**Kick-off: uncrewed survey boat**

Our survey crews chart harbours, lakes and slow rivers from a crewed launch, which is dear and can't work close to the bank. We want a small battery-powered boat that runs planned lines by itself and measures depth or flow. Plan for 120 a year, at a unit cost below EUR 6,000 including tooling.

**Handling**
- At most 1.5 m long, 0.95 m wide and 0.55 m high; no wider than 0.6 m when packed for the van.
- At most 28 kg ready to run, without payload, for two people.
- Battery changed on the bank without tools.

**On the water**
- Five hours at 2 m/s; 3.5 m/s in short bursts against current.
- Turns on the spot.
- Draws no more than 180 mm with payload.
- Floats within 1 degree of level with 0 to 8 kg of payload, and stays steady in harbour chop.
- Knows its heading to 1 degree, even at rest.
- Shows the operator the water ahead.

**Instruments**
- 8 kg of payload. Our instrument cradles need a round passage of 180 mm down to the water.
- Survey receivers, up to 1.5 kg, screw onto a 5/8-11 UNC stud.

**Safety and environment**
- Fresh and salt water, full sun. Protection to IP67.
- If water gets in through the deck's openings, the boat must stay afloat with its payload.
- A person beside the boat must be able to stop the drives by hand. Lost control must stop them too, and nothing may restart by itself.

# The design

**What the boat has to carry**

I first allow 21 kg, but adding up the pieces gives about 24 kg. I use the heavier figure: 32 kg with payload, or 314 N.

A float held right under water pushes up about 30 N (3 L). I take 100 N for knocks.

**Steady on the water, narrow in the van**

1. *One hull with two removable floats.* Roll stiffness follows the waterplane's second moment.
   - A single hull within the 0.6 m limit might be 0.5 m wide at the water: 0.8 × 0.5³ / 12 = 0.0083 m⁴.
   - A hull 0.42 m wide gives 0.0049. Two floats of 0.03 m², 0.37 m out, add 0.0082: 0.0131 in all. On the empty boat one float lifts out at about 1.5 degrees of roll, which leaves about 0.009.
   - A catamaran would also be steady, but splitting it for the van means wet connectors between its halves.

2. *Bent plates as wings.* Each is 3 mm 5052 aluminium, held to the deck by three M5 thumb screws. At the row of screws, 100 N × 184 mm / (230 × 3² / 6) = 53 MPa, against a yield of about 190. Under the deck, two ABS beams join the roots. Beside the well they narrow to 13 × 12: 100 × 184 / 624 = 29 MPa if they share the load evenly. A knock at one end of a float can put it all on one beam: 59 MPa, above ABS's 40 or so. The beams must be thicker there, or of aluminium, and then be tested.

**Payload that doesn't upset the trim**

3. *The well goes in the middle*, at y 498 from the transom, close to the centre of gravity (about 485). The battery lies ahead of it and the electronics astern. The battery's tray slides 50 mm each way: 6.3 kg × 50 mm outweighs the payload's 8 kg × 13 mm three times. Four M5 screws clamp the tray.

**Turning without way on**

4. *Two reversible thrusters, no rudder.* A rudder does nothing at rest. With the thrusters 340 mm apart, 150 N on one side alone turns the boat with 150 × 0.17 = 25.5 N m.

5. *Propellers of 74 mm, deep under the transom.* They need about half a diameter of water above them.
   - A 100 mm propeller would reach 150 mm down on the empty boat. The payload's 19 mm and some 11 mm of duct, skid and shaft slope make 180, which leaves nothing of the 180 limit.
   - At 74 mm the axis meets the transom 12 mm above the keel line, and about 39 mm of water covers the blade tips at rest.

6. *A sealed pod with direct drive.* A motor inside the hull would need a long shaft through the skin, and would lose the water's cooling.
   - The propeller needs about 1,000 × 116.7² × 0.074⁵ × 0.038 = 1.15 N m at 7,000 rpm. The motor is rated for 1.15, with 1.6 at peak.
   - That is 843 W. With half of it reaching the jet, (2 × 421 × √4.54)^(2/3) gives about 150 N.
   - Two stainless bearings, 6900 forward and 6902 aft, take the thrust ahead and astern; their static ratings are about 1 kN or more.
   - Two lip seals with grease between them run on a hard-chromed track.

7. *Thrust goes past the thin transom.* The bracket's neck is 24 × 10 mm, and thrust astern bends it most, just below its tab: 150 × 97 / 400 = 36 MPa, against 240 for 6061-T6. Inside, an I-shaped backing plate and a knee lead the load into the recess's roof and the deck's flange.

**Five hours from one pack**

8. *28.8 V, 45 Ah = 1,296 Wh.* Five hours allow 259 W; I estimate 240 W at 2 m/s. Each drive draws 843 / 0.83 / 28.8 = 35 A. A 50 A fuse and a 60 A controller serve each side, behind a 135 A contactor.

**Shells at 120 a year**

9. *Vacuum-formed ASA.* If an injection mould for the hull cost EUR 200,000, each boat would carry EUR 556 of it over three years. Hand-laid glass needs little tooling, but hours of labour per boat. The cost aim therefore picks forming on simple tools. It asks for sloping sides, rounded edges and routed openings. Walls are 2.5 mm on the hull and 2 mm on the floats.

**Water that gets in**

10. *A sealed bay round the well.* Bulkheads at y 384 and 609 close it, and two conduits carry cables through. Its air, the floats, the foam and the solid pieces displace about 36 L with both other bays swamped.

11. *Two large openings.* The fore hatch has four thumb screws. Its rim seats on the coaming, so the 6 mm gasket in its 4 mm groove is always squeezed by a third. The control panel covers a 144 × 204 opening, through which the 140 × 198 power shelf lifts out.

**Knowing, seeing, stopping**

12. *Two satellite antennas 983 mm apart.* A relative error of 10 mm is 0.6 degrees. The bought dome camera stands ahead of the hatch and whips; its 0.03 N m motor turns only a 90 g ball.

13. *The stop button lies in series with the contactor's coil.* A watchdog opens the same circuit, and the operator must arm again.

**Making**
- Hull, deck, hatch, float shells: formed ASA, routed and drilled.
- Bulkheads, floor, frames, the bow handle's backing: cut from ABS sheet, bonded.
- Wings, well plate, battery tray: laser-cut 5052, bent where needed.
- Other backing plates, and rails: laser-cut 6061, tapped.
- Pods and ducts: turned and milled 6061, anodised, with a zinc anode on each pod.
- Propellers, vane rings, weed guards: printed PA12, which needs no moulds for two hands.
- Bought: battery, motors, controllers, camera, sounder, radio, computer, sealed box, plugs.

**Cables**
- Battery power runs to starboard. Leads to the control panel have slack, so that it can be lifted before it is unplugged.
- Each thruster's cable loops over the stern to a plug on the panel, so the hull needs no cable hole under water.

**Assembly and service**
1. Bond backings, knees, rails and well into the hull; then bulkheads, floor and battery slide.
2. Fit frames, handle backings and sockets to the deck. Bond it on, guided by three jig pins, push on the fender and screw on both handles.
3. Lower the electronics box, then the power shelf, through the panel's opening; wire and close.
4. Build each thruster complete, then fix it with two M6 screws.
5. Lower in the sounder, screw on the wings, load and trim the battery.

In service, battery and floats come off by hand. A thruster needs its plug and two screws undone.

**Check against the brief**
- Length, width, height: met, 1,300 × 820 × 455 mm of 1,500 × 950 × 550. Packed width: met, 506 mm of 600.
- Mass: met by estimate, 24 kg of 28; to be weighed. Stern and bow each have a carry handle. With the stern's alone, the second person would lift by the fender, and wet rubber can slip from the hand. The bow's takes about half the boat, 24 × 9.81 / 2 = 118 N; its hold on the deck is to be tested. Its backing is ABS, since metal would shade the satellite antenna below.
- Battery change without tools: met, with four thumb screws, a buckle and a plug. Trimming needs a hex key.
- Five hours: missed by estimate; to be tested. The long thruster necks may cost 20 W, which would use up the margin: 240 + 20 = 260 W against 259, so the target is missed. The pack must hold more in the same case, as the hatch passes no larger one. Its capacity follows from the power measured at 2 m/s with the closer guards on, and the swamped boat must still float with it.
- 3.5 m/s: to be tested. Pitch times speed is 8.2 m/s. At peak torque the pack gives 101 A through a 100 A fuse, so bursts must be short.
- Turning on the spot: the thrusters can oppose each other, but their thrust astern isn't shown; to be measured.
- Draft: estimated at 143 mm, a little more with the battery aft; within 180, to be tested. The skids touch ground before the keel.
- Level trim: about half a degree by estimate; to be tested. Steadiness in chop: to be tested.
- Heading: to be tested. View ahead: camera fitted; its link to the operator is to be tested.
- Payload: met; 80 N amid the well plate gives 80 × 186 / 4 / 188 = 20 MPa, against about 190. Receiver stud: met, 5/8-11 UNC; 1.5 kg puts 15 N on its M8 screw. 180 mm passage: met by layout; to be gauged after bonding. With the play in the collar and at its frame's screws, the deck's hole may sit 1.5 + 0.25 = 1.75 mm off the tube; a hole of 180 mm would then leave 178.25 mm. The hole in the tube's foot may sit 0.3 mm off. They are therefore 180 + 2 × 1.75 = 183.5 mm and 180 + 2 × 0.3 = 180.6 mm wide. Where the deck's hole passes the tube's edge, the adhesive in the collar closes the gap.
- Salt water and sun: to be tested. Wings, well plate and the panel's holes have square edges, where the coat is thin; they must be rounded before painting.
- IP67: to be tested.
- Afloat when swamped: 36 L against 32 kg by estimate; a thin margin, to be tested.
- Stop and restart: provided; to be tested. The watchdog trips when the autopilot's pulses end, so the autopilot must be set to end them when its radio link is lost.
- Cost: not costed; parts, labour and tooling must be added up against EUR 6,000. Formed shells, sheet parts and bought electronics serve it.

A finger can enter the ducts, so safety at the propellers is missed, which I can't accept: weed guard and vane ring need gaps too narrow for it to reach the blades, worked out by ISO 13857. That costs some thrust and may hold weed, so speed, running time and a run through weed are to be tested with them.

Still open: full power from rest may still draw air, since cover falls to about 31 mm with the battery forward in seawater, against 37 needed; the thrusters must sit 6 mm deeper, which the draft allows. Ashore, the duct covers clear the ground by only about 1 mm; the skids need deeper soles. Some ground pins on the power board join solid copper, which makes them harder to solder; they need thermal reliefs.

The model that follows still lacks these changes, among them the stronger deck beams, the closer guards and the pack of higher capacity. All three hold up its release: the beams because a knock could break them, the guards because people could be hurt, the pack because the brief asks for five hours.

design.py (build123d, millimetres) builds the pieces and their assembly, and ends with product, the parts list, where each made piece names the folder of its shop programs. Its other words: bodies: what moves as one, the first standing still; joins: how the copies of a body hold; joints: a tree, each at 0 in the pose drawn; holds_by: the pair that keeps a setting, or hand, or load; stops: copies that meet at the end of a range; cables: drawn only; order: each copy with the way it comes from, and how far; show: about six seconds of the product at work; carries: the load of its use; yearly: how many are made in a year; spec: the ratings, loads, sizes and flows of such a product; drives: what moves each axis; tools: tool points with their payload; balances: it walks, flies, swims or balances. Part 1 of 4:

FILE: design.py
from functools import cache
from itertools import accumulate
from math import atan2, cos, degrees, dist, radians, sin, sqrt, tan

from build123d import *

# x to starboard, y forward from the transom, z up from the keel, which lies KEEL_Z above the floor. Pairs are listed port first.

LOW = (Align.CENTER, Align.CENTER, Align.MIN)
HIGH = (Align.CENTER, Align.CENTER, Align.MAX)
SIDES = (-1, 1)
CLEAR = {3: 3.4, 4: 4.5, 5: 5.5, 6: 6.6}  # clearance holes of metric screws
PITCH = {3: 0.5, 4: 0.7, 5: 0.8, 6: 1.0, 8: 1.25}
GASKET, GASKET_FITTED = 2.5, 1.6  # closed-cell EPDM sponge, squeezed 36 %
BACKING_T, BACKING_TAPPED = 12, 8  # plates bonded behind the shells; their threads are blind, so no water gets in
INSERT_HOLE, INSERT_L, INSERT_DEPTH = 6, 8, 9  # heat-set M5 inserts


def both(points):
    """Starboard points with their port twins."""
    return [(side * x, *rest) for x, *rest in points for side in SIDES]


def ring(points):
    """A closed outline from its starboard half."""
    return list(points) + [(-x, *rest) for x, *rest in reversed(points) if x]


def grid(x, y):
    return both([(x, -y), (x, y)])


def circle(radius, count, start=0):
    return [(radius * cos(radians(start + 360 * k / count)), radius * sin(radians(start + 360 * k / count))) for k in range(count)]


WALL, EDGE_R = 2.5, 8
SEAM, DECK = 178, 240
FLANGE, FLANGE_CORNER, TRANSOM = 13, 22, 4
SHEER = [(236, -20), (236, 120), (235, 260), (232, 400), (227, 540), (220, 650), (207, 765), (184, 872), (142, 1012), (92, 1102), (45, 1155), (0, 1172)]
DECK_EDGE = [(212, -20), (212, 120), (212, 260), (211, 400), (208, 540), (200, 640), (184, 745), (158, 850), (116, 975), (76, 1050), (38, 1092), (0, 1105)]
CHINE = [(223, -20, 118), (223, 120, 117), (222, 260, 113), (217, 400, 105), (210, 540, 94), (200, 647, 86), (186, 757, 82), (164, 862, 85), (125, 992, 97), (80, 1078, 110), (39, 1126, 117), (0, 1140, 119)]
KEEL_PAD = [(110, -20), (110, 120), (110, 260), (110, 400), (110, 540), (108, 640), (99, 735), (83, 820), (55, 905), (32, 955), (15, 978), (0, 984)]
TRANSOM_LEAN, STERN_LEAN = 3, 35
FALL_Y, FALL = 350, 3  # the aft deck drains sternward from here
QUARTER_AT, QUARTER_SLOPE, SHOULDER_WAY = (157, 222, 233), 31, (0.55, -0.3, 0.78)
QUARTER_PLATE, QUARTER_PLATE_T = [(8, -6), (76, -8), (78, -192), (36, -175)], 1
GROOVE_X, GROOVE_END, GROOVE_FLOOR, GROOVE_W, GROOVE_LEAN = 68, 88, 188, 14, 18
HUMP_Y, HUMP_R, HUMP_TOP, HUMP_LEAN = 57, 46, 229, 8
RECESS_X, RECESS_Z, RECESS_KNEE, RECESS_RAMP, RECESS_LEAN = 126, 92, 160, 20, 4
FENDER_H, FENDER_OUT, FENDER_IN = 17, 4, 11
JIG_HOLES, JIG_PIN = [*both([(150, -3)]), (0, 1179)], 4  # in both flanges, under the fender: the closing jig's pins lead the deck down onto the hull

# Floats: two formed halves each, drawn as (y, z) of the boat, with z of the piece across the float
FLOAT_X, FLOAT_WALL, FLOAT_HALF, FLOAT_LEAN, FLOAT_EDGE_R = 370, 2, 40, 14, 7
FLOAT_PROFILE = [(208, 80), (640, 80), (690, 180), (520, 197), (276, 200), (208, 166)]
FLOAT_CORNERS = [20, 60, 22, 600, 50, 24]
FLOAT_TAPER = [(400, FLOAT_HALF), (560, 30), (700, 9)]
FLOAT_FLANGE, TRIM_W, TRIM_OUT = 8, 14, 3
POCKET_Y, POCKET_Z, POCKET_DEPTH = (346, 484), 146, 13  # takes the wing's tab
FLOAT_SCREWS = [(y, 167) for y in (376, 414, 452)]
FLOAT_BACKING, FLOAT_FOAM_T = (92, 14), 20

# Wings
WING_T, WING_BEND_R, WING_DROOP = 3, 6, 19
WING_ROOT_X, WING_KNEE_X = 165, 210
WING_ROOT_Y, WING_KNEE_Y, WING_TIP_Y, WING_TAB = (352, 604), (352, 592), (358, 470), 34
WING_SCREW_X, WING_SCREW_Y, WING_SCREW_STEP = 186, 478, 108
WING_SCREWS = [(WING_SCREW_X, WING_SCREW_Y + k * WING_SCREW_STEP) for k in (-1, 0, 1)]
WING_SWAGE, SWAGE_W, SWAGE_DEPTH = [(34, 456), (72, 476), (122, 442)], 5, 1
WING_PAD = 1  # rubber under the root, against chafe

# Fore hatch
HATCH_OUTLINE, HATCH_CORNER = ring([(115, 624), (103, 896)]), 18
HATCH_DOME, HATCH_H, HATCH_LEAN, HATCH_WALL = ring([(108, 631), (97, 889)]), 30, 44, 2.5
HATCH_KNOBS, SCOOP_R, SCOOP_LEAN, SCOOP_EDGE_R = both([(96, 645), (88, 875)]), 13, 12, 5
HATCH_OPENING = ring([(75, 637), (97, 690), (89, 815), (72, 883)])  # the battery lifts straight out at any trim
COAMING_H, HATCH_RIM = 10, 6
HATCH_GROOVE, HATCH_LAND = (6, 4), 2  # width and depth of the coaming's groove, and the land inside it
HATCH_GASKET = (5, 6)  # soft EPDM sponge, grade 2A1, squeezed 33 % when the rim seats on the coaming

# Sonar well
WELL_Y, WELL_BORE, WELL_WALL = 498, 180, 2.5
DECK_MOUTH, FOOT_MOUTH = WELL_BORE + 2 * 1.75, WELL_BORE + 2 * 0.3  # wider by the play of deck and foot on the tube, so that its whole bore stays free
WELL_PLATE, WELL_NOTCH = (226, 220, 2.5), (28, 30)
WELL_SCREWS, ROD_PLACES, SPARE_HOLES = grid(93, 80), grid(30, 29), grid(61, 38)
WELL_COLLAR, COLLAR_BORE, COLLAR_LEAD = (212, 214), 188, 3  # its funnel finds the tube from 4.5 off, and adhesive fills the gap
WELL_FOOT, FOOT_SPIGOT, FOOT_FLOOR, KEEL_HOLE = (204, 12), 187, 5, 188  # the foot centres the tube in the keel, and laps both
DECK_BEAM_W, WING_RAIL = 22, (20, 244)  # the frame under the deck, from wing root to wing root
ROD_D, ROD_THREAD, CARRIER_T, CARRIER_D = 8, 14, 6, 178
TRANSDUCER_D, TRANSDUCER_SCREWS = 50, circle(32, 4)
MOUNT_Y, MOUNT_D, MOUNT_H = 52, 38, 14
STUD_D, STUD_PITCH, STUD_H = 15.875, 25.4 / 11, 18  # the 5/8-11 UNC thread of survey receivers

# Control panel, in the plane of the aft deck
PANEL_Y, PANEL, PANEL_CORNER = 228, (176, 242, 4), 12
PANEL_OPENING, PANEL_OPENING_Y = (144, 204), 2
PANEL_FIELD, PANEL_FIELD_Y, PANEL_FIELD_DEPTH = (132, 136), 7, 1.5
PANEL_SCREWS, PANEL_KNOB = both([(80, -106), (80, 111)]), (0, -109)
PANEL_STOP_D = 12  # a washer in the gasket at each screw sets its squeeze
DOG_X, DOG = 102, (32, 16, 4)
DRIVE_SOCKETS, SOCKET_LEAN = both([(52, -84)]), 13
SOCKET_FLANGE, FLANGE_HOLES = (36, 36, 4), grid(14, 14)
GAUGE_AT, GAUGE_CUT, GAUGE_HOLES = (0, -75), (50, 16), both([(13, -16)])
POWER_BUTTON, STOP_BUTTON, DATA_SOCKET = (-42, -40), (46, -38), (-58, 89)
COAX_SOCKETS = [(-57, 62), (60, 92)]

# Fittings on the fore deck and the stern
CAMERA_Y, CAMERA_BASE_D, CAMERA_BASE_H = 969, 124, 14
CAMERA_SCREWS, CAMERA_SEAT, CAMERA_TAPPED = circle(45, 3, 90), 4, 9
ANTENNAS, ANTENNA_H = both([(120, 882)]), 175
LAMPS, DECK_SOCKETS = both([(152, 711)]), both([(147, 636)])
LAMP_PAD = 3
HANDLE_X, HANDLE_UP, HANDLE_PITCH, HANDLE_BACKING = 137, 33, 18, (36, 14)
BOW_HANDLE_Y, BOW_HANDLE_REACH, BOW_BACKING = 1070, 60, (64, 20)
VENT_Z, DRAIN_Z = 150, 18

# Inside the hull
PANEL_T, FLOOR_T = 3, 3
BULKHEAD_Y = {"aft": 384, "mid": 609, "bow": 925}
BULKHEAD_EDGE = {
    "aft": [(107, WALL), (214, 107.5), (228, SEAM), (209, 235), (205, DECK - WALL), (197, DECK - WALL), (197, 224.5), (175, 224.5), (175, DECK - WALL)],
    "mid": [(106, WALL), (201, 91), (219, SEAM), (201, 235), (197, DECK - WALL)],
    "bow": [(40, WALL), (142, 91), (165, SEAM), (133, 234), (128, DECK - WALL)],
}
HAND_HOLE, HAND_HOLE_Z = (120, 52), 200
WAY = (140, 200)  # power runs to starboard, signals to port
CABLE_WAYS = {"aft": both([WAY]), "mid": both([WAY]), "bow": [(-88, 212)]}
GROMMET_HOLE, GROMMET_BORE = 32, 26
CONDUIT_D, CONDUIT_WALL, CONDUIT_OUT, CONDUIT_HOLE = 32, 2, 6, 32.2
BAY_VENT_Z = 205
FLOOR_Z, FLOOR_HALF, GIRDER_X, GIRDER_L = 45, (130, 110, 84), 74, 200
RAIL_X, RAIL = 85, (12, 200, 8)
BATTERY_Y, BATTERY, BATTERY_TRAVEL = 760, (140, 140, 175), 50
TRAY_T, TRAY_W, TRAY_L, TRAY_LIP, TRAY_SCREW_Y, TRAY_PLAY = 2, 190, 158, 14, 20, 0.8
TRAY_LIP_Y, TRAY_LIP_W, TRAY_LIP_BEND, TRAY_RELIEF = 67.5, 100, 60, 2.5
GUIDE_SECTION, GUIDE_L, GUIDE_AT = [(0, 0), (8, 0), (8, 16), (6.5, 16), (0, 4)], 36, (BATTERY[0] / 2 + 0.5, 38)  # with the flared lips a funnel, which seats the pack from 6 off
STRAP_W, STRAP_T = 25, 1.5
SIDE_FOAM, SIDE_FOAM_L, SIDE_FOAM_AT = (60, 80), 160, (159, 137)
BOW_FOAM, BOW_FOAM_Z, BOW_FOAM_MITRE = (250, 140, 50), 145, 25
BAY_Y, BAY_RAIL_X, BAY_RAIL = 230, 65, (10, 200, 8)  # box and cooling plate lie under the panel's opening, and lift out through it
COOLER, POST_Y, POST_H, POST_STUD = (140, 198, 4), 92, 100, 7
ESC_AT, ESC_HOLES = both([(30, 184)]), grid(20, 48)
FUSE_AT, FUSE_HOLES = both([(48, 278)]), [(0, -32), (0, 32)]
BLADE_FUSE_AT, BLADE_FUSE_HOLES = both([(28.5, 297)]), [(0, -17), (0, 17)]  # control fuse and precharge fuse
CONTACTOR_AT, CONTACTOR_HOLES = (0, 295), [(0, -27), (0, 27)]
BUS_AT, BUS_HOLES = (0, 250), [(-20, 0), (20, 0)]
BOX, BOX_WALL, BOX_CORNER, BOX_EAR = (121, 171, 75), 3, 8, (12, 16, 4)
BOX_FEET, BOBBIN_H, BOBBIN_STUD = grid(BAY_RAIL_X, 55), 15, 6
BOX_SCREWS, BOX_LOBE, LID_T = grid(54, 79), 5.5, 3
BOARD, BOARD_CORNER, BOARD_Y, BOARD_HOLES, BOSS_H = (108, 80, 1.6), 3, 31, grid(49, 35), 6
BOARD_PLUGS = {"supply": (-48, -12), "contactor": (48, -12), "stop": (48, 5.5), "lamps": (-48, 8), "gauge": (0, -34), "autopilot": (31, 34), "computer": (-10, 34), "radio": (6, 34), "receiver": (-28, 34)}
BOX_GLANDS, GLAND_D = both([(24, 42)]), 32  # in the aft wall
LEAK_SENSOR, LEAK_SENSOR_Y = (30, 20, 6), 50
UNIT_Z, NUT_STRIP = 130, (244, 16, 6)
COMPUTER_X, COMPUTER_HOLES, RADIO_X, RADIO_HOLES = -48, both([(65, 0)]), 74, both([(40, 0)])

# Thrusters, along z of the piece, which points forward
THRUSTER_X = 170
THRUSTER_Z = 12  # half a diameter of water covers the blade tips of the unladen boat at rest
KEEL_Z = 40  # above the skids' horns, which are the boat's lowest points
POD_D, POD_SEAT, SPIGOT_D, POD_RING_BORE = 56, 54, 50, 48
POD_SCREW_Z, POD_TAPPED, POD_SINK, POD_SCREW_SUNK = 5, 5, 7.1, 0.2
STATOR_D, STATOR_BORE, STATOR_Z, ROTOR_D, ROTOR_SEAT = 46, 26, (26, 71), 25, 12
ROTOR_PLAY = 0.03  # the rotor slides on against the waist's shoulder, and is bonded
AFT_BEARING, AFT_BEARING_Z = (15, 28, 7), -37  # 6902-2RS: it passes over the seals' track without touching it
FORE_BEARING, FORE_BEARING_Z = (10, 22, 6), 79  # 6900-2RS: it passes the stator with 2 a side
SEAT_PLAY, END_FLOAT = 0.02, 0.3  # both outer rings slide: the fore one takes the thrust ahead, the aft one the thrust astern
TRACK_D, SEAL_D, SEAL_W, SEAL_Z = 12, (22, 24), 5, (-54, -45)  # outer and inner seal; the room between them is packed with grease
HUB_D, ARM_Z, ARM_W, ARM_TIP, ARM_COUNT = 32, (-56, -44), 7, 80, 4
ARM_SCREW_Z = sum(ARM_Z) / 2
PENETRATOR_D, PENETRATOR_Z, PENETRATOR_FACE, PENETRATOR_SEAT = 20, -14.5, 24.5, 26.6
MOTOR_CABLE_D, PHASE_D = 12, 4.4  # 3 x 4 mm2 in a polyurethane jacket
DUCT_D, DUCT_BORE, DUCT_Z, DUCT_THREAD, DUCT_PITCH = 86, 76, (-100, -42), 84, 1.5
VANE_SEAT, VANE_Z, VANE_COUNT, VANE_KEY = 79.5, -82, 5, 5
GUARD_PAD, GUARD_RIBS, DUCT_TURN = 46, 8, 45
SKID_W, SKID_HORN, SKID_SOLE, SKID_END = 62, 9, 45.8, -108  # its horns end below and behind the duct's cover
PROP_D, PROP_PITCH, PROP_BLADES, PROP_Z, PROP_SEAT_Z = 74, 70, 3, (-77, -57), -63
HUB_SLEEVE, PROP_BORE = (8, 12, 14.5), 12.1
PIN_Z, PIN_SEAT, PIN_SLOT = -59.5, 10, 3.2
BLADE = [(12, 20, 4.6), (19, 26, 3.8), (26, 30, 3), (32, 27, 2.3), (38, 16, 1.7)]  # radius, chord, thickness
SHAFT_Z = (-90, FORE_BEARING_Z + FORE_BEARING[2])
BRACKET_T, BRACKET_D, BRACKET_NECK, BRACKET_TAB, BRACKET_TAB_Z = 10, 66, 24, (50, 26), 128
BRACKET_DROP = BRACKET_TAB_Z - THRUSTER_Z
BRACKET_SCREWS = both([(14, BRACKET_DROP)])
BRACKET_GASKET, BRACKET_GASKET_FITTED, BRACKET_GASKET_Y = 1.5, 1.2, RECESS_Z + EDGE_R - THRUSTER_Z  # solid EPDM, squeezed 20 %
THRUSTER_BAR, THRUSTER_BRACES = (42, 14), [(14, 71, 8.5), (80, 10, 39), (52, 10, -22)]  # width, height and place of spine, head and foot
KNEE, KNEE_TOE = (90, 70, 6), 8
PRINT_PLAY = 0.35  # on each side of a printed piece

SHEER_RING = ring(SHEER)
STATIONS = [0.0, *accumulate(dist(a, b) for a, b in zip(SHEER_RING, SHEER_RING[1:]))]
AFT_DECK = Plane(origin=(0, FALL_Y, DECK), x_dir=(1, 0, 0), z_dir=(0, -sin(radians(FALL)), cos(radians(FALL))))
PANEL_FACE = Plane(AFT_DECK.location * Pos(0, PANEL_Y - FALL_Y))
STERN_FACE = Plane(origin=(0, TRANSOM, SEAM), x_dir=(1, 0, 0), z_dir=(0, -cos(radians(STERN_LEAN)), sin(radians(STERN_LEAN))))
TRANSOM_FACE = Plane(origin=(0, TRANSOM, SEAM), x_dir=(1, 0, 0), z_dir=(0, -cos(radians(TRANSOM_LEAN)), -sin(radians(TRANSOM_LEAN))))
QUARTER = Plane(Pos(QUARTER_AT) * Rot(0, QUARTER_SLOPE, 0))
HANDLE_SCREWS = both([(HANDLE_X + k * HANDLE_PITCH / 2, HANDLE_UP) for k in SIDES])
BOW_HANDLE_SCREWS = both([(HANDLE_PITCH / 2, BOW_HANDLE_Y)])
TRANSOM_SCREWS = [(side * THRUSTER_X + x, THRUSTER_Z - SEAM + y) for side in SIDES for x, y in BRACKET_SCREWS]
TRANSOM_FITTINGS = [(0, VENT_Z - SEAM), (0, DRAIN_Z - SEAM)]
DOGS = both([(DOG_X, 0)])
ROD_L = DECK - CARRIER_T
SOCKET_SCREWS = [(x + dx, y + dy) for x, y in DRIVE_SOCKETS for dx, dy in FLANGE_HOLES]
GAUGE_SCREWS = [(GAUGE_AT[0] + x, GAUGE_AT[1] + y) for x, y in GAUGE_HOLES]


# ---------------------------------------------------------------- shared shapes
def leaning(point, normal, inset=0.0):
    """A facet through point, moved inset against its outward normal."""
    return Plane(origin=Vector(point) - Vector(normal).normalized() * inset, z_dir=normal)


def sharp_edges(shape, convex=True, over=8):
    """The outside (or inside) corners of a solid that turn by more than so many degrees."""
    beside, found = {}, ShapeList()
    for face in shape.faces():
        for edge in face.edges():
            beside.setdefault(edge, []).append(face)
    for edge, faces in beside.items():
        if len(faces) == 2:
            a, b = (face.normal_at(edge @ 0.5) for face in faces)
            if a.get_angle(b) > over and shape.solid().is_inside(edge @ 0.5 + (a - b).normalized() * 0.2) != convex:
                found.append(edge)
    return found


def skin(lines, inset):
    """A ruled body through starboard lines (listed from the lowest up, each from stern to stem), with its panels moved in by inset."""
    rows = [[Vector(p) for p in ring(line)] for line in lines]
    last, wires = len(rows[0]) - 1, []
    for k, row in enumerate(rows):
        moved = []
        for j, p in enumerate(row):
            along = (row[min(j + 1, last)] - p).normalized() if j < last else Vector()
            along += (p - row[j - 1]).normalized() if j else Vector()
            panels = [along.cross(rows[m + 1][j] - rows[m][j]).normalized() for m in (k - 1, k) if 0 <= m < len(rows) - 1]
            if len(panels) == 2:
                a, b = panels
                shift = (a + b) / (1 + a.dot(b))
            else:
                level = Vector(panels[0].X, panels[0].Y, 0)
                shift = level / level.dot(level)
            moved.append(p - shift * inset)
        curve = Edge.make_spline(moved, parameters=STATIONS)
        wires.append(Wire([curve, Edge.make_line(moved[-1], moved[0])]))
    return Solid.make_loft(wires, ruled=True)


def quarter_cutter(inset):
    """What the two facets of the starboard quarter take away."""
    with BuildPart() as cutter:
        with Locations((260, 200, 230)):
            Box(260, 600, 200)
        split(bisect_by=QUARTER.offset(-inset), keep=Keep.TOP)
        split(bisect_by=leaning(QUARTER_AT, SHOULDER_WAY, inset), keep=Keep.TOP)
        fillet(cutter.edges().sort_by_distance(QUARTER_AT)[0], 30 + inset)
    return cutter.part


def groove_cutter(inset):
    """The drain groove beside the antenna hump."""
    grow = inset * tan(radians(45 - GROOVE_LEAN / 2))
    with BuildPart() as cutter:
        with BuildSketch(Plane.XY.offset(GROOVE_FLOOR - inset)):
            with Locations((GROOVE_X, GROOVE_END + grow)):
                Rectangle(GROOVE_W + 2 * grow, 140, align=(Align.CENTER, Align.MAX))
        extrude(amount=70, taper=-GROOVE_LEAN)
        fillet(cutter.edges().filter_by(lambda e: e.center().Z < GROOVE_FLOOR + 50 and e.center().Y > 0), 4 + inset)
    return cutter.part


@cache
def deck_body(inset):
    """The deck's outside (inset 0) or the room under it (inset WALL), from just under the seam up."""
    low = [(x + (x - u) * 0.2, y + (y - v) * 0.2, SEAM - (DECK - SEAM) * 0.2) for (x, y), (u, v) in zip(SHEER, DECK_EDGE)]
    with BuildPart() as deck:
        add(skin([low, [(x, y, DECK) for x, y in DECK_EDGE]], inset))
        if inset:
            split(bisect_by=Plane.XY.offset(DECK - inset), keep=Keep.BOTTOM)
        split(bisect_by=AFT_DECK.offset(-inset), keep=Keep.BOTTOM)
        split(bisect_by=STERN_FACE.offset(-inset), keep=Keep.BOTTOM)
        for cutter in (quarter_cutter(inset), groove_cutter(inset)):
            add([cutter, cutter.mirror(Plane.YZ)], mode=Mode.SUBTRACT)
        fillet(sharp_edges(deck.part).filter_by(lambda e: e.center().Z > low[0][2] + 1), EDGE_R - inset)
    return deck.part


def recess_cutter(inset):
    """The starboard thruster's recess, with its ramp that leads the water in."""
    knee = RECESS_KNEE + inset * tan(radians(RECESS_RAMP / 2))
    with BuildPart() as cutter:
        with BuildSketch(Plane.YZ.offset(RECESS_X - 20)) as side:
            Polygon((-60, -30), (knee + (RECESS_Z + inset + 30) / tan(radians(RECESS_RAMP)), -30), (knee, RECESS_Z + inset), (-60, RECESS_Z + inset), align=None)
            fillet(side.vertices().sort_by_distance((knee, RECESS_Z, 0))[0], 200 + inset)
        extrude(amount=180)
        wall = leaning((RECESS_X, 0, 0), (cos(radians(RECESS_LEAN)), 0, -sin(radians(RECESS_LEAN))), inset)
        split(bisect_by=wall, keep=Keep.TOP)
        fillet(cutter.faces().sort_by(Axis.X)[0].edges().filter_by(lambda e: e.center().Z > 0 and e.center().Y > -50), 10 + inset)
    return cutter.part


@cache
def hull_body(inset):
    """The hull's outside (inset 0) or the room in it (inset WALL), up to just over the seam."""
    high = [(x + (x - u) * 0.1, y + (y - v) * 0.1, SEAM + 10) for (x, y), (u, v, _) in zip(SHEER, CHINE)]
    with BuildPart() as hull:
        add(skin([[(x, y, 0) for x, y in KEEL_PAD], CHINE, high], inset))
        if inset:
            split(bisect_by=Plane.XY.offset(inset), keep=Keep.TOP)
        split(bisect_by=TRANSOM_FACE.offset(-inset), keep=Keep.BOTTOM)
        cutter = recess_cutter(inset)
        add([cutter, cutter.mirror(Plane.YZ)], mode=Mode.SUBTRACT)
        fillet(sharp_edges(hull.part).filter_by(lambda e: e.center().Z < SEAM + 9), EDGE_R - inset)
    return hull.part


def turned(profile):
    """A body of revolution about z from (radius, z) corners; a third number is the radius of an arc that ends there."""
    with BuildPart() as body:
        with BuildSketch(Plane.XZ):
            with BuildLine():
                for start, end in zip(profile, [*profile[1:], profile[0]]):
                    if len(end) > 2:
                        RadiusArc(start[:2], end[:2], end[2])
                    else:
                        Line(start[:2], end)
            make_face()
        revolve(axis=Axis.Z)
    return body.part


def plate(size, corner, holes=(), bore=0):
    """A rounded rectangular plate on z = 0 with one size of hole."""
    with BuildPart() as part:
        with BuildSketch():
            RectangleRounded(*size[:2], corner)
            if holes:
                with Locations(*holes):
                    Circle(bore / 2, mode=Mode.SUBTRACT)
        extrude(amount=size[2])
    return part.part


def backing(size, places, d, braces=()):
    with BuildPart() as part:
        with BuildSketch() as outline:
            Rectangle(*size)
            for width, height, y in braces:
                with Locations((0, y)):
                    Rectangle(width, height)
            fillet(outline.vertices(), 3)
        extrude(amount=BACKING_T)
        with Locations(*[(*at, BACKING_T) for at in places]):
            Hole(d / 2, BACKING_TAPPED)
            Hole((d - PITCH[d]) / 2, BACKING_TAPPED + 1.5)
    return part.part


@cache
def rounded(corners, radius, grow=0.0):
    """A polygon with round corners, grown outward."""
    with BuildSketch() as outline:
        Polygon(*corners, align=None)
        fillet(outline.vertices(), radius)
        if grow:
            offset(amount=grow)
    return outline.sketch


@cache
def flange_outline(grow=0.0):
    """The edge of the flange on which hull and deck are bonded."""
    points, edge = [Vector(p) for p in SHEER_RING], []
    sheer = Edge.make_spline(points, parameters=STATIONS)
    for k in range(41):
        edge.append(sheer @ (k / 40) + (sheer % (k / 40)).cross(Vector(0, 0, 1)) * (FLANGE + grow))
    with BuildSketch() as outline:
        with BuildLine():
            Spline(*edge)
            Line(edge[-1], edge[0])
        make_face()
        split(bisect_by=Plane.XZ.offset(FLANGE + grow - TRANSOM), keep=Keep.BOTTOM)
        fillet(outline.vertices(), FLANGE_CORNER + grow)
    return outline.sketch


def hump(inset):
    """The round boss over the aft satellite antenna."""
    with BuildPart() as boss:
        with BuildSketch(Plane.XY.offset(SEAM)):
            with Locations((0, HUMP_Y)):
                Circle(HUMP_R - inset)
        extrude(amount=HUMP_TOP - SEAM - inset, taper=HUMP_LEAN)
        fillet(boss.edges().sort_by(Axis.Z)[-1], 6 - inset)
    return boss.part


def hatch_opening(grow=0.0):
    return rounded(tuple(HATCH_OPENING), 10, grow)


def panel_opening():
    with BuildSketch() as opening:
        with Locations((0, PANEL_OPENING_Y)):
            RectangleRounded(*PANEL_OPENING, 8)
    return opening.sketch


# ---------------------------------------------------------------- hull and deck
@cache
def deck_shape(inset):
    """The formed deck's outside (inset 0) or the tool under it (inset WALL)."""
    with BuildPart() as shape:
        add([deck_body(inset), hump(inset)])
        split(bisect_by=Plane.XY.offset(SEAM), keep=Keep.TOP)
    return shape.part


DECK_HOLES = [
    (Plane.XY.offset(DECK), both(WING_SCREWS), CLEAR[5]),
    (Plane.XY.offset(DECK), [(x, WELL_Y + y) for x, y in WELL_SCREWS], CLEAR[5]),
    (Plane.XY.offset(DECK), [*ANTENNAS, *DECK_SOCKETS, (0, CAMERA_Y)], 16.5),
    (Plane.XY.offset(DECK), LAMPS, 12.5),
    (PANEL_FACE, [*PANEL_SCREWS, PANEL_KNOB, *DOGS], CLEAR[5]),
    (STERN_FACE, HANDLE_SCREWS, CLEAR[5]),
    (Plane.XY.offset(DECK), BOW_HANDLE_SCREWS, CLEAR[5]),
    (Plane.XY.offset(SEAM + WALL), JIG_HOLES, JIG_PIN),
]
HULL_HOLES = [(TRANSOM_FACE, TRANSOM_SCREWS, CLEAR[6]), (TRANSOM_FACE, TRANSOM_FITTINGS, 12.5), (Plane.XY.offset(SEAM), JIG_HOLES, JIG_PIN)]


def make_deck():
    with BuildPart() as deck:
        with BuildSketch(Plane.XY.offset(SEAM)):
            add(flange_outline())
        extrude(amount=WALL)
        add(deck_shape(0))
        add(deck_shape(WALL), mode=Mode.SUBTRACT)
        with BuildSketch(Plane.XY.offset(DECK)):
            add(hatch_opening())
            with Locations((0, WELL_Y)):
                Circle(DECK_MOUTH / 2)
            with Locations((0, PANEL_Y)):
                add(panel_opening())
        extrude(amount=-25, mode=Mode.SUBTRACT)
        for face, places, d in DECK_HOLES:
            with BuildSketch(face):
                with Locations(*places):
                    Circle(d / 2)
            extrude(amount=WALL + 1, both=True, mode=Mode.SUBTRACT)
    return deck.part


def make_hull():
    with BuildPart() as hull:
        with BuildSketch(Plane.XY.offset(SEAM)):
            add(flange_outline())
        extrude(amount=-WALL)
        add(hull_body(0))
        split(bisect_by=Plane.XY.offset(SEAM), keep=Keep.BOTTOM)
        add(hull_body(WALL), mode=Mode.SUBTRACT)
        with BuildSketch():
            with Locations((0, WELL_Y)):
                Circle(KEEL_HOLE / 2)
        extrude(amount=WALL + 1, mode=Mode.SUBTRACT)
        for face, places, d in HULL_HOLES:
            with BuildSketch(face):
                with Locations(*places):
                    Circle(d / 2)
            extrude(amount=WALL + 1, both=True, mode=Mode.SUBTRACT)
    return hull.part


def make_fender():
    """A rubber channel, pushed over both flanges."""
    with BuildPart() as fender:
        with BuildSketch():
            add(flange_outline(FENDER_OUT))
        extrude(amount=FENDER_H / 2, both=True)
        fillet(sharp_edges(fender.part), 6)
        extrude(flange_outline(-FENDER_IN), amount=FENDER_H, both=True, mode=Mode.SUBTRACT)
        extrude(flange_outline(0.3), amount=WALL, both=True, mode=Mode.SUBTRACT)
    return fender.part


def make_quarter_plate():
    """The pale chafe plate on each quarter; turned over, it fits the other side."""
    with BuildPart() as part:
        with BuildSketch():
            add(rounded(tuple(QUARTER_PLATE[::-1]), 4))
        extrude(amount=QUARTER_PLATE_T)
    return part.part


# ---------------------------------------------------------------- floats and wings
@cache
def float_outline(grow=0.0):
    with BuildSketch() as outline:
        Polygon(*FLOAT_PROFILE, align=None)
        for corner, radius in zip(FLOAT_PROFILE, FLOAT_CORNERS):
            fillet(outline.vertices().sort_by_distance((*corner, 0))[0], radius)
        if grow:
            offset(amount=grow)
    return outline.sketch


@cache
def float_body(inset, pocket):
    """Half a float from its seam outward; the inner half has a pocket for the wing's tab."""
    with BuildPart() as half:
        extrude(float_outline(-inset / cos(radians(FLOAT_LEAN))), amount=FLOAT_HALF + 2, taper=FLOAT_LEAN)
        with BuildSketch(Plane.XZ):
            with BuildLine():
                (start, full), middle, (tip, slim) = [(x, z - inset) for x, z in FLOAT_TAPER]
                TangentArc((start, full), (tip, slim), tangent=(1, 0))
                Polyline((tip, slim), (tip, -5), (150, -5), (150, full), (start, full))
            make_face()
        extrude(amount=-300, mode=Mode.INTERSECT)
        if pocket:
            grow = inset * tan(radians(45 - FLOAT_LEAN / 2))
            with BuildPart(mode=Mode.SUBTRACT) as cutter:
                with BuildSketch(Plane.XY.offset(POCKET_DEPTH - inset)):
                    with Locations((sum(POCKET_Y) / 2, POCKET_Z - grow)):
                        RectangleRounded(POCKET_Y[1] - POCKET_Y[0] + 2 * grow, 100, 8 + grow, align=(Align.CENTER, Align.MIN))
                extrude(amount=FLOAT_HALF, taper=-FLOAT_LEAN)
        fillet(sharp_edges(half.part).filter_by(lambda e: e.center().Z > 1), FLOAT_EDGE_R - inset)
    return half.part


def float_half(pocket, hand):
    with BuildPart() as half:
        extrude(float_outline(FLOAT_FLANGE), amount=FLOAT_WALL)
        add(float_body(0, pocket))
        add(float_body(FLOAT_WALL, pocket), mode=Mode.SUBTRACT)
        if pocket:
            with Locations(*[(*at, POCKET_DEPTH) for at in FLOAT_SCREWS]):
                Hole(CLEAR[5] / 2, FLOAT_WALL + 1)
        if hand < 0:
            mirror(about=Plane.YZ, mode=Mode.REPLACE)
    return half.part


def make_port_outer_shell():
    return float_half(False, -1)


def make_port_inner_shell():
    return float_half(True, 1)


def make_starboard_inner_shell():
    return float_half(True, -1)


def make_starboard_outer_shell():
    return float_half(False, 1)


def make_float_trim():
    """A rubber channel over the float's seam."""
    with BuildPart() as trim:
        extrude(float_outline(FLOAT_FLANGE + TRIM_OUT), amount=TRIM_W / 2, both=True)
        fillet(sharp_edges(trim.part), 5)
        extrude(float_outline(0.5), amount=TRIM_W, both=True, mode=Mode.SUBTRACT)
        extrude(float_outline(FLOAT_FLANGE + 0.3), amount=FLOAT_WALL, both=True, mode=Mode.SUBTRACT)
    return trim.part


FLOAT_BACKING_HOLES = [(y - FLOAT_SCREWS[1][0], 0) for y, _ in FLOAT_SCREWS]


def make_float_backing():
    return backing(FLOAT_BACKING, FLOAT_BACKING_HOLES, 5)


def make_float_foam():
    with BuildPart() as foam:
        with BuildSketch():
            add(float_outline(-10))
            split(bisect_by=Plane.YZ.offset(FLOAT_TAPER[1][0] + 50), keep=Keep.BOTTOM)
            with Locations((FLOAT_SCREWS[1][0], FLOAT_SCREWS[1][1] - FLOAT_BACKING[1] / 2 - 2)):
                Rectangle(FLOAT_BACKING[0] + 4, 60, align=(Align.CENTER, Align.MIN), mode=Mode.SUBTRACT)
        extrude(amount=FLOAT_FOAM_T)
    return foam.part


WING_TIP_BEND = 90 - WING_DROOP
WING_SPAN = (FLOAT_X - POCKET_DEPTH - WING_T - WING_KNEE_X - WING_BEND_R) / cos(radians(WING_DROOP))  # flat between the bends
WING_SLOPE = Pos(WING_KNEE_X, 0, -WING_BEND_R) * Rot(0, WING_DROOP, 0) * Pos(0, 0, WING_BEND_R)  # undersides
WING_DROP = WING_SLOPE * Pos(WING_SPAN, 0, -WING_BEND_R) * Rot(0, WING_TIP_BEND, 0) * Pos(0, 0, WING_BEND_R)
WING_TAB_HOLES = [(DECK + WING_PAD + WING_DROP.position.Z - z, y) for y, z in FLOAT_SCREWS]


def wing_root():
    with BuildSketch() as root:
        Polygon((WING_ROOT_X, WING_ROOT_Y[0]), (WING_KNEE_X, WING_KNEE_Y[0]), (WING_KNEE_X, WING_KNEE_Y[1]), (WING_ROOT_X, WING_ROOT_Y[1]), align=None)
        fillet(root.vertices().group_by(Axis.X)[0], 8)
        with Locations(*WING_SCREWS):
            Circle(CLEAR[5] / 2, mode=Mode.SUBTRACT)
    return root.sketch


def wing_span():
    with BuildSketch() as span:
        Polygon((0, WING_KNEE_Y[0]), (WING_SPAN, WING_TIP_Y[0]), (WING_SPAN, WING_TIP_Y[1]), (0, WING_KNEE_Y[1]), align=None)
    return span.sketch


def wing_tab():
    with BuildSketch() as tab:
        with Locations((0, WING_TIP_Y[0])):
            Rectangle(WING_TAB, WING_TIP_Y[1] - WING_TIP_Y[0], align=Align.MIN)
        fillet(tab.vertices().group_by(Axis.X)[-1], 8)
        with Locations(*WING_TAB_HOLES):
            Circle(CLEAR[5] / 2, mode=Mode.SUBTRACT)
    return tab.sketch


def wing(side):
    with BuildPart() as part:
        extrude(wing_root(), amount=WING_T)
        for place, flat, angle, (y0, y1) in ((WING_SLOPE, wing_span(), WING_DROOP, WING_KNEE_Y), (WING_DROP, wing_tab(), WING_TIP_BEND, WING_TIP_Y)):
            extrude(place * flat, amount=WING_T)
            with BuildSketch(Plane(place * Plane.YZ.location)):
                with Locations((y0, 0)):
                    Rectangle(y1 - y0, WING_T, align=Align.MIN)
            revolve(axis=Axis((place * Pos(0, 0, -WING_BEND_R)).position, (0, -1, 0)), revolution_arc=angle)
        with BuildSketch(Plane(WING_SLOPE).offset(WING_T)):
            with BuildLine(mode=Mode.PRIVATE) as swage:
                ThreePointArc(*WING_SWAGE)
            SlotArc(swage.line.edge(), SWAGE_W)
        extrude(amount=-SWAGE_DEPTH, mode=Mode.SUBTRACT)
        if side < 0:
            mirror(about=Plane.YZ, mode=Mode.REPLACE)
    return part.part


def make_port_wing():
    return wing(-1)


def make_starboard_wing():
    return wing(1)


def make_wing_pad():
    """Turned over, it fits the other side."""
    with BuildPart() as pad:
        extrude(wing_root(), amount=WING_PAD)
    return pad.part


# ---------------------------------------------------------------- fore hatch
def hatch_outline(grow=0.0):
    return rounded(tuple(HATCH_OUTLINE), HATCH_CORNER, grow)


def hatch_frame(height, bore):
    with BuildPart() as frame:
        with BuildSketch():
            add(hatch_outline())
            add(hatch_opening(), mode=Mode.SUBTRACT)
            with Locations(*HATCH_KNOBS):
                Circle(bore / 2, mode=Mode.SUBTRACT)
        extrude(amount=height)
    return frame.part


def hatch_band(inside, width):
    """A band round the opening, so far from its edge."""
    with BuildSketch() as band:
        add(hatch_opening(inside + width))
        add(hatch_opening(inside), mode=Mode.SUBTRACT)
    return band.sketch


def make_coaming():
    with BuildPart() as coaming:
        add(hatch_frame(COAMING_H, INSERT_HOLE))
        extrude(Pos(0, 0, COAMING_H) * hatch_band(HATCH_LAND, HATCH_GROOVE[0]), amount=-HATCH_GROOVE[1], mode=Mode.SUBTRACT)
    return coaming.part


def make_hatch_gasket():
    with BuildPart() as gasket:
        extrude(hatch_band(HATCH_LAND + (HATCH_GROOVE[0] - HATCH_GASKET[0]) / 2, HATCH_GASKET[0]), amount=HATCH_GASKET[1])
    return gasket.part


def make_hatch_rim():
    """Bonded under the hatch's flange, it keeps the edge straight between the knobs."""
    return hatch_frame(HATCH_RIM, CLEAR[5])


def scoop(inset):
    """The recess round a knob, open toward +x so that it drains."""
    with BuildPart() as cutter:
        with BuildSketch():
            SlotCenterPoint((20, 0), (0, 0), 2 * (SCOOP_R + inset / cos(radians(SCOOP_LEAN))))
        extrude(amount=HATCH_H + 1, taper=-SCOOP_LEAN)
    return cutter.part


@cache
def hatch_dome(inset):
    middle = sum(y for _, y in HATCH_DOME) / len(HATCH_DOME)
    with BuildPart() as dome:
        with BuildSketch():
            Polygon(*HATCH_DOME, align=None)
            offset(amount=HATCH_WALL * tan(radians(HATCH_LEAN)) - inset / cos(radians(HATCH_LEAN)), kind=Kind.INTERSECTION)
        extrude(amount=HATCH_H - inset, taper=HATCH_LEAN)
        fillet(dome.edges().filter_by(lambda e: e.center().Z > 1), 14 - inset)
        with Locations(*[Pos(x, y) * Rot(0, 0, degrees(atan2(y - middle, x))) for x, y in HATCH_KNOBS]):
            add(scoop(inset), mode=Mode.SUBTRACT)
        fillet(sharp_edges(dome.part).filter_by(lambda e: e.center().Z > 0.3), SCOOP_EDGE_R - inset)
    return dome.part


def make_hatch():
    with BuildPart() as lid:
        extrude(hatch_outline(), amount=HATCH_WALL)
        add(hatch_dome(0))
        add(hatch_dome(HATCH_WALL), mode=Mode.SUBTRACT)
        with Locations(*[(*at, HATCH_WALL) for at in HATCH_KNOBS]):
            Hole(CLEAR[5] / 2)
    return lid.part


# ---------------------------------------------------------------- deck fittings
def make_well_plate():
    """Hangs the sounder in the well, which is open to the water and needs no gasket."""
    with BuildPart() as part:
        with BuildSketch() as outline:
            RectangleRounded(*WELL_PLATE[:2], 10)
            with Locations((0, WELL_PLATE[1] / 2)):  # the sounder's cable comes up here
                SlotOverall(2 * WELL_NOTCH[1], WELL_NOTCH[0], rotation=90, mode=Mode.SUBTRACT)
            fillet(outline.vertices().filter_by(lambda v: abs(v.X) < WELL_NOTCH[0] and v.Y > WELL_PLATE[1] / 2 - 1), 3)
        extrude(amount=WELL_PLATE[2])
        with Locations(*WELL_SCREWS, *ROD_PLACES, *SPARE_HOLES):  # the spare holes take a current profiler's cradle
            Hole(CLEAR[5] / 2)
        with Locations((0, MOUNT_Y)):
            Hole(9 / 2)
    return part.part


MOUNT_PROFILE = [(4.5, 0), (MOUNT_D / 2 - 0.5, 0), (MOUNT_D / 2, 0.5), (MOUNT_D / 2, MOUNT_H - 3), (MOUNT_D / 2 - 3, MOUNT_H), (8.25, MOUNT_H), (8.25, 4), (4.5, 4)]
STUD_TOP = MOUNT_H + STUD_H
STUD_PROFILE = [(0, 4), (7.5, 4), (8, 4.5), (8, MOUNT_H - 1), (6.3, MOUNT_H - 1), (6.3, MOUNT_H + 4), (STUD_D / 2, MOUNT_H + 4), (STUD_D / 2, STUD_TOP - 1.6), (6.3, STUD_TOP), (0, STUD_TOP)]
STUD_TAPPED = 14


def make_receiver_boss():
    return turned(MOUNT_PROFILE)


def make_receiver_stud():
    with BuildPart() as stud:
        add(turned(STUD_PROFILE))
        with Locations(Plane.XY.offset(4).reverse()):
            Hole(8 / 2, STUD_TAPPED)
            Hole(6.8 / 2, STUD_TAPPED + 5)
    return stud.part


def make_sounder_rod():
    """A pillar with a tapped hole in each end."""
    with BuildPart() as rod:
        Cylinder(ROD_D / 2, ROD_L, align=LOW)
        chamfer(rod.edges().filter_by(GeomType.CIRCLE), 0.5)
        with Locations(Plane.XY.reverse(), Plane.XY.offset(ROD_L)):
            Hole(5 / 2, ROD_THREAD)
            Hole(4.2 / 2, ROD_THREAD + 3)
    return rod.part


CARRIER_SINK = 11.2


def make_sounder_carrier():
    """Closes the well flush with the keel, and holds the transducer."""
    with BuildPart() as carrier:
        Cylinder(CARRIER_D / 2, CARRIER_T, align=LOW)
        Hole(TRANSDUCER_D / 2 + 0.2)
        with Locations(*TRANSDUCER_SCREWS):
            Hole(3 / 2)
        with Locations(Plane.XY.reverse()):
            with Locations(*ROD_PLACES):
                CounterSinkHole(CLEAR[5] / 2, CARRIER_SINK / 2, counter_sink_angle=90)
    return carrier.part


PANEL_HOLES = [([*DRIVE_SOCKETS, POWER_BUTTON, STOP_BUTTON], 22.5), ([DATA_SOCKET], 16.5), (COAX_SOCKETS, 6.6), ([*PANEL_SCREWS, PANEL_KNOB], CLEAR[5]), (GAUGE_SCREWS, CLEAR[3])]


def make_control_panel():
    with BuildPart() as panel:
        add(plate(PANEL, PANEL_CORNER))
        chamfer(panel.edges().group_by(Axis.Z)[-1], 1)
        with BuildSketch(Plane.XY.offset(PANEL[2])):
            with Locations((0, PANEL_FIELD_Y)):
                RectangleRounded(*PANEL_FIELD, 8)
        extrude(amount=-PANEL_FIELD_DEPTH, mode=Mode.SUBTRACT)
        with BuildSketch():
            with Locations(GAUGE_AT):
                RectangleRounded(*GAUGE_CUT, 3.5)
        extrude(amount=PANEL[2], mode=Mode.SUBTRACT)
        for places, d in PANEL_HOLES:
            with Locations(*places):
                Hole(d / 2)
        with Locations(*SOCKET_SCREWS):
            Hole(3 / 2)
    return panel.part


def make_panel_gasket():
    with BuildPart() as gasket:
        add(plate((*PANEL[:2], GASKET), PANEL_CORNER, PANEL_SCREWS, PANEL_STOP_D + 0.2))
        with Locations(PANEL_KNOB):
            Hole(CLEAR[5] / 2)
        extrude(panel_opening(), amount=GASKET, mode=Mode.SUBTRACT)
    return gasket.part


FRAME_HOLES = [*PANEL_SCREWS, PANEL_KNOB, *DOGS]


def make_panel_frame():
    """Bonded under the deck; the panel's screws and dogs go into its inserts."""
    with BuildPart() as frame:
        with BuildSketch() as outline:
            with Locations((0, PANEL_OPENING_Y)):
                Rectangle(PANEL[0], PANEL_OPENING[1] + 34)
            Rectangle(2 * DOG_X + 18, 22)
            fillet(outline.vertices(), 6)
            add(panel_opening(), mode=Mode.SUBTRACT)
        extrude(amount=BACKING_T)
        with Locations(*[(*at, BACKING_T) for at in FRAME_HOLES]):
            Hole(INSERT_HOLE / 2, INSERT_DEPTH)
    return frame.part


DOG_HEEL, DOG_STEP = GASKET_FITTED + PANEL[2], 7


def dog_outline():
    with BuildSketch() as outline:
        with Locations((DOG[1] / 2 - DOG[0] / 2 + 2, 0)):
            SlotOverall(*DOG[:2])
    return outline.sketch


def make_panel_dog():
    """A turn-button: its heel stands on the deck, its nose presses the panel down."""
    with BuildPart() as dog:
        extrude(dog_outline(), amount=DOG_HEEL + DOG[2])
        with Locations((-DOG_STEP, 0)):
            Box(DOG[0], 2 * DOG[1], DOG_HEEL, align=(Align.MAX, Align.CENTER, Align.MIN), mode=Mode.SUBTRACT)
        Hole(CLEAR[5] / 2)
    return dog.part


CAMERA_GROOVE, CAMERA_WAY, CAMERA_EDGE_R = (34, 38, 2.4), 24, 4  # the groove's radii and depth, for an O-ring 69 x 3
CAMERA_HOLLOW = (80, 8)  # diameter and depth, from below

def make_camera_base():
    """Bonded to the deck; the camera is screwed to it from above."""
    inner, outer, depth = CAMERA_GROOVE
    with BuildPart() as base:
        Cylinder(CAMERA_BASE_D / 2, CAMERA_BASE_H, align=LOW)
        fillet(base.edges().sort_by(Axis.Z)[-1], CAMERA_EDGE_R)
        with BuildSketch(Plane.XY.offset(CAMERA_BASE_H)):
            Circle(outer)
            Circle(inner, mode=Mode.SUBTRACT)
        extrude(amount=-depth, mode=Mode.SUBTRACT)
        Hole(CAMERA_WAY / 2)
        Cylinder(CAMERA_HOLLOW[0] / 2, CAMERA_HOLLOW[1], align=LOW, mode=Mode.SUBTRACT)
        with Locations(*[(*at, CAMERA_BASE_H) for at in CAMERA_SCREWS]):
            Hole(4 / 2, CAMERA_TAPPED)
            Hole(3.3 / 2, CAMERA_TAPPED + 2)
    return base.part


def make_lamp_pad():
    with BuildPart() as pad:
        Cylinder(17, LAMP_PAD, align=LOW)
        Hole(12.5 / 2)
    return pad.part


HANDLE_BACKING_HOLES, THRUSTER_BACKING_HOLES = both([(HANDLE_PITCH / 2, 0)]), [(x, 0) for x, _ in BRACKET_SCREWS]


def make_handle_backing():
    return backing(HANDLE_BACKING, HANDLE_BACKING_HOLES, 5)


def make_bow_backing():
    """Bonded under the deck for the bow handle; of ABS, since metal would shade the satellite antenna below."""
    with BuildPart() as part:
        add(plate((*BOW_BACKING, BACKING_T), 3))
        with Locations(*[(*at, BACKING_T) for at in HANDLE_BACKING_HOLES]):
            Hole(INSERT_HOLE / 2, INSERT_DEPTH)
    return part.part


def make_thruster_backing():
    """Reaches from the recess's roof to the deck's flange, so that the thrust's lever goes into these corners and not into the transom's skin."""
    return backing(THRUSTER_BAR, THRUSTER_BACKING_HOLES, 6, THRUSTER_BRACES)


def make_transom_knee():
    """Bonded to the backing's spine and to the recess's roof, which takes the thrust in its own plane."""
    long, high, thick = KNEE
    lean = high * tan(radians(TRANSOM_LEAN))
    with BuildPart() as knee:
        with BuildSketch():
            Polygon((0, 0), (long, 0), (long, KNEE_TOE), (KNEE_TOE - lean, high), (-lean, high), align=None)
        extrude(amount=thick)
    return knee.part


# ---------------------------------------------------------------- inside the hull
STRIP_HOLES = [(middle + x, 0) for middle, holes in ((COMPUTER_X, COMPUTER_HOLES), (RADIO_X, RADIO_HOLES)) for x, _ in holes]


def bulkhead(name, way):
    """Stands on the keel and reaches the deck, with a gap of 1 for the adhesive fillet along its sides."""
    with BuildPart() as part:
        with BuildSketch():
            Polygon(*ring(BULKHEAD_EDGE[name]), align=None)
            with Locations(*CABLE_WAYS[name]):
                Circle(way / 2, mode=Mode.SUBTRACT)
        extrude(amount=PANEL_T)
    return part.part


def make_aft_bulkhead():
    """With the mid bulkhead it seals off the bay round the well, whose air floats the laden boat when both other bays are swamped."""
    with BuildPart() as part:
        add(bulkhead("aft", CONDUIT_HOLE))
        with Locations((0, BAY_VENT_Z)):
            Hole(12.5 / 2)
    return part.part


def make_nut_strip():
    """Bonded on the aft bulkhead, so that no screw of computer or radio pierces it."""
    return plate(NUT_STRIP, 3, STRIP_HOLES, 4)


def make_mid_bulkhead():
    return bulkhead("mid", CONDUIT_HOLE)


CONDUIT_L = BULKHEAD_Y["mid"] + PANEL_T - BULKHEAD_Y["aft"] + 2 * CONDUIT_OUT


def make_conduit():
    """Bonded into both bulkheads, it leads the cables through the sealed bay."""
    with BuildPart() as tube:
        Cylinder(CONDUIT_D / 2, CONDUIT_L, align=LOW)
        Hole(CONDUIT_D / 2 - CONDUIT_WALL)
    return tube.part


def make_bow_bulkhead():
    """Its hand hole leads from the fore hatch to the bow antenna and the camera's cable."""
    with BuildPart() as part:
        add(bulkhead("bow", GROMMET_HOLE))
        with BuildSketch():
            with Locations((0, HAND_HOLE_Z)):
                RectangleRounded(*HAND_HOLE, 20)
            with Locations((0, WALL)):  # limber hole
                Circle(10)
        extrude(amount=PANEL_T, mode=Mode.SUBTRACT)
    return part.part


def make_floor():
    ends = (BULKHEAD_Y["mid"] + PANEL_T, BULKHEAD_Y["bow"])
    with BuildPart() as floor:
        with BuildSketch():
            Polygon(*ring([(FLOOR_HALF[0], ends[0]), (FLOOR_HALF[1], sum(ends) / 2), (FLOOR_HALF[2], ends[1])]), align=None)
            with Locations((0, BATTERY_Y - 70), (0, BATTERY_Y + 70)):  # to the bilge
                Circle(55, mode=Mode.SUBTRACT)
        extrude(amount=FLOOR_T)
    return floor.part


def make_girder():
    with BuildPart() as girder:
        with BuildSketch():
            Rectangle(GIRDER_L, FLOOR_Z - WALL, align=Align.MIN)
            with Locations((40, 0), (GIRDER_L - 40, 0)):  # limber holes
                Circle(10, mode=Mode.SUBTRACT)
        extrude(amount=FLOOR_T)
    return girder.part


RAIL_HOLES = [(0, k * TRAY_SCREW_Y) for k in SIDES]


def make_slide_rail():
    return plate(RAIL, 3, RAIL_HOLES, 5)


TRAY_LIPS = [Rot(0, 0, 90 * side) * Pos(TRAY_LIP_Y, 0) for side in SIDES]  # where each bend starts, with x along its flat


def tray_base():
    with BuildSketch() as base:
        RectangleRounded(TRAY_W, TRAY_L, 4)
        with Locations(*[place * Pos(-TRAY_RELIEF, 0) for place in TRAY_LIPS]):
            Rectangle(TRAY_L, TRAY_LIP_W + 2 * TRAY_RELIEF, align=(Align.MIN, Align.CENTER), mode=Mode.SUBTRACT)
            Rectangle(TRAY_RELIEF, TRAY_LIP_W, align=(Align.MIN, Align.CENTER))
        with Locations(*both([(RAIL_X, 0)])):  # the slots' ends stop the slide
            SlotCenterToCenter(2 * (BATTERY_TRAVEL + TRAY_SCREW_Y) - TRAY_PLAY, 5 + TRAY_PLAY, rotation=90, mode=Mode.SUBTRACT)
        with Locations(*both([(BATTERY[0] / 2 + STRAP_T / 2, 0)])):
            SlotOverall(STRAP_W + 6, 4, rotation=90, mode=Mode.SUBTRACT)
        RectangleRounded(100, 100, 12, mode=Mode.SUBTRACT)
    return base.sketch


def tray_lip():
    """A bend with a radius of one thickness, and its leg."""
    axis = Pos(0, 0, 2 * TRAY_T)
    with BuildPart() as lip:
        with BuildSketch(Plane.YZ):
            Rectangle(TRAY_LIP_W, TRAY_T, align=(Align.CENTER, Align.MIN))
        revolve(axis=Axis(axis.position, (0, -1, 0)), revolution_arc=TRAY_LIP_BEND)
        with Locations(axis * Rot(0, -TRAY_LIP_BEND, 0) * axis.inverse()):
            Box(TRAY_LIP, TRAY_LIP_W, TRAY_T, align=(Align.MIN, Align.CENTER, Align.MIN))
    return lip.part


def make_battery_tray():
    with BuildPart() as tray:
        extrude(tray_base(), amount=TRAY_T)
        add([place * tray_lip() for place in TRAY_LIPS])
    return tray.part


def make_tray_guide():
    with BuildPart() as guide:
        with BuildSketch():
            Polygon(*GUIDE_SECTION, align=None)
        extrude(amount=GUIDE_L / 2, both=True)
    return guide.part


def make_side_foam():
    with BuildPart() as block:
        Box(SIDE_FOAM[0], SIDE_FOAM_L, SIDE_FOAM[1], align=(Align.CENTER, Align.MIN, Align.CENTER))
    return block.part


def make_bow_foam():
    with BuildPart() as block:
        with BuildSketch():
            Trapezoid(*BOW_FOAM[:2], 90 - BOW_FOAM_MITRE, align=(Align.CENTER, Align.MIN))
        extrude(amount=BOW_FOAM[2] / 2, both=True)
    return block.part


WELL_L, WELL_SEAT = DECK - WALL - FOOT_FLOOR, WELL_BORE + 2 * WELL_WALL + 0.6
FOOT_OUTSIDE = [(FOOT_SPIGOT / 2 - 0.5, 0), (FOOT_SPIGOT / 2, 0.5), (FOOT_SPIGOT / 2, WALL), (WELL_FOOT[0] / 2, WALL), (WELL_FOOT[0] / 2, WELL_FOOT[1])]
FOOT_INSIDE = [(WELL_SEAT / 2 + 1, WELL_FOOT[1]), (WELL_SEAT / 2, WELL_FOOT[1] - 1), (WELL_SEAT / 2, FOOT_FLOOR), (FOOT_MOUTH / 2, FOOT_FLOOR), (FOOT_MOUTH / 2, 0)]


def make_well_tube():
    with BuildPart() as tube:
        Cylinder(WELL_BORE / 2 + WELL_WALL, WELL_L, align=LOW)
        Hole(WELL_BORE / 2)
    return tube.part


def make_well_foot():
    return turned(FOOT_OUTSIDE + FOOT_INSIDE)


DECK_FRAME_HOLES = WELL_SCREWS + both([(x, y - WELL_Y) for x, y in WING_SCREWS])


def make_deck_frame():
    """Bonded under the deck round the well: its two beams carry the wings' bending from root to root."""
    with BuildPart() as frame:
        with BuildSketch() as outline:
            Rectangle(*WELL_COLLAR)
            with Locations(*[(0, k * (WELL_COLLAR[1] - DECK_BEAM_W) / 2) for k in SIDES]):
                Rectangle(2 * WING_SCREW_X, DECK_BEAM_W)
            for side in SIDES:
                with Locations((side * WING_SCREW_X, WELL_COLLAR[1] / 2)):
                    Rectangle(*WING_RAIL, align=(Align.CENTER, Align.MAX))
            fillet(outline.vertices(), 6)
        extrude(amount=BACKING_T)
        Hole(COLLAR_BORE / 2)
        chamfer(frame.edges().filter_by(GeomType.CIRCLE).group_by(SortBy.RADIUS)[-1].sort_by(Axis.Z)[0], COLLAR_LEAD)
        with Locations(*[(*at, BACKING_T) for at in DECK_FRAME_HOLES]):
            Hole(INSERT_HOLE / 2, INSERT_DEPTH)
    return frame.part


def around(at, holes):
    return [(at[0] + x, at[1] + y) for x, y in holes]


POST_HOLES, BOBBIN_HOLES = [(0, k * POST_Y) for k in SIDES], [(0, y) for x, y in BOX_FEET if x > 0]


def make_bay_rail():
    """Bonded on the keel, it carries the box's rubber mounts and the cooling plate's posts."""
    with BuildPart() as rail:
        add(plate(BAY_RAIL, 3, POST_HOLES, 5))
        with Locations(*BOBBIN_HOLES):
            Hole(4 / 2)
    return rail.part


UNITS = [(ESC_AT, ESC_HOLES), (FUSE_AT, FUSE_HOLES), (BLADE_FUSE_AT, BLADE_FUSE_HOLES), ([CONTACTOR_AT], CONTACTOR_HOLES), ([BUS_AT], BUS_HOLES)]
UNIT_SCREWS = [screw for places, holes in UNITS for at in places for screw in around(at, holes)]
POSTS = around((0, BAY_Y), grid(BAY_RAIL_X, POST_Y))
COOLER_WINDOWS = [(*at, 28, 80) for at in ESC_AT] + [(*at, 18, 48) for at in FUSE_AT] + [(*CONTACTOR_AT, 30, 38)]


def make_cooling_plate():
    """A shelf above the waterline. It carries the power circuit, and with their fins gives the controllers' 8 W each to the air."""
    with BuildPart() as part:
        with BuildSketch():
            with Locations((0, BAY_Y)):
                RectangleRounded(*COOLER[:2], 6)
            for x, y, w, l in COOLER_WINDOWS:
                with Locations((x, y)):
                    RectangleRounded(w, l, 6, mode=Mode.SUBTRACT)
            with Locations(*UNIT_SCREWS):
                Circle(4 / 2, mode=Mode.SUBTRACT)
            for x, y in POSTS:  # open to the edge
                SlotCenterPoint((1.1 * x, y), (x, y), CLEAR[5], mode=Mode.SUBTRACT)
        extrude(amount=COOLER[2])
    return part.part


def make_power_board():
    return plate(BOARD, BOARD_CORNER, BOARD_HOLES, 3.2)


# ---------------------------------------------------------------- thruster
BASE_END, BASE_ROOM, BASE_SHOULDER, POD_GROOVE = 17, 34, -29, (22.4, 12, 14.7)  # the groove's radius and ends, for an O-ring 44 x 2
SPIGOT, LAND = SPIGOT_D / 2 - 0.03, POD_RING_BORE / 2 - 0.03  # stepped, so that the O-ring passes the screw holes untouched
BASE_OUTSIDE = [(ARM_TIP / 2 - 0.5, ARM_Z[0]), (ARM_TIP / 2, ARM_Z[0] + 0.5), (ARM_TIP / 2, ARM_Z[1]), (HUB_D / 2 + 1, ARM_Z[1]), (HUB_D / 2 + 1, ARM_Z[1] + 3), (POD_D / 2, BASE_SHOULDER), (POD_D / 2, 0),
                (SPIGOT, 0), (SPIGOT, 8.5), (LAND, 9.5), (LAND, POD_GROOVE[1]), POD_GROOVE[:2], POD_GROOVE[::2], (LAND, POD_GROOVE[2]), (LAND, BASE_END - 0.5), (LAND - 0.5, BASE_END)]
AFT_SEAT, OUTER_SEAT, INNER_SEAT = (AFT_BEARING[1] + SEAT_PLAY) / 2, SEAL_D[0] / 2, SEAL_D[1] / 2
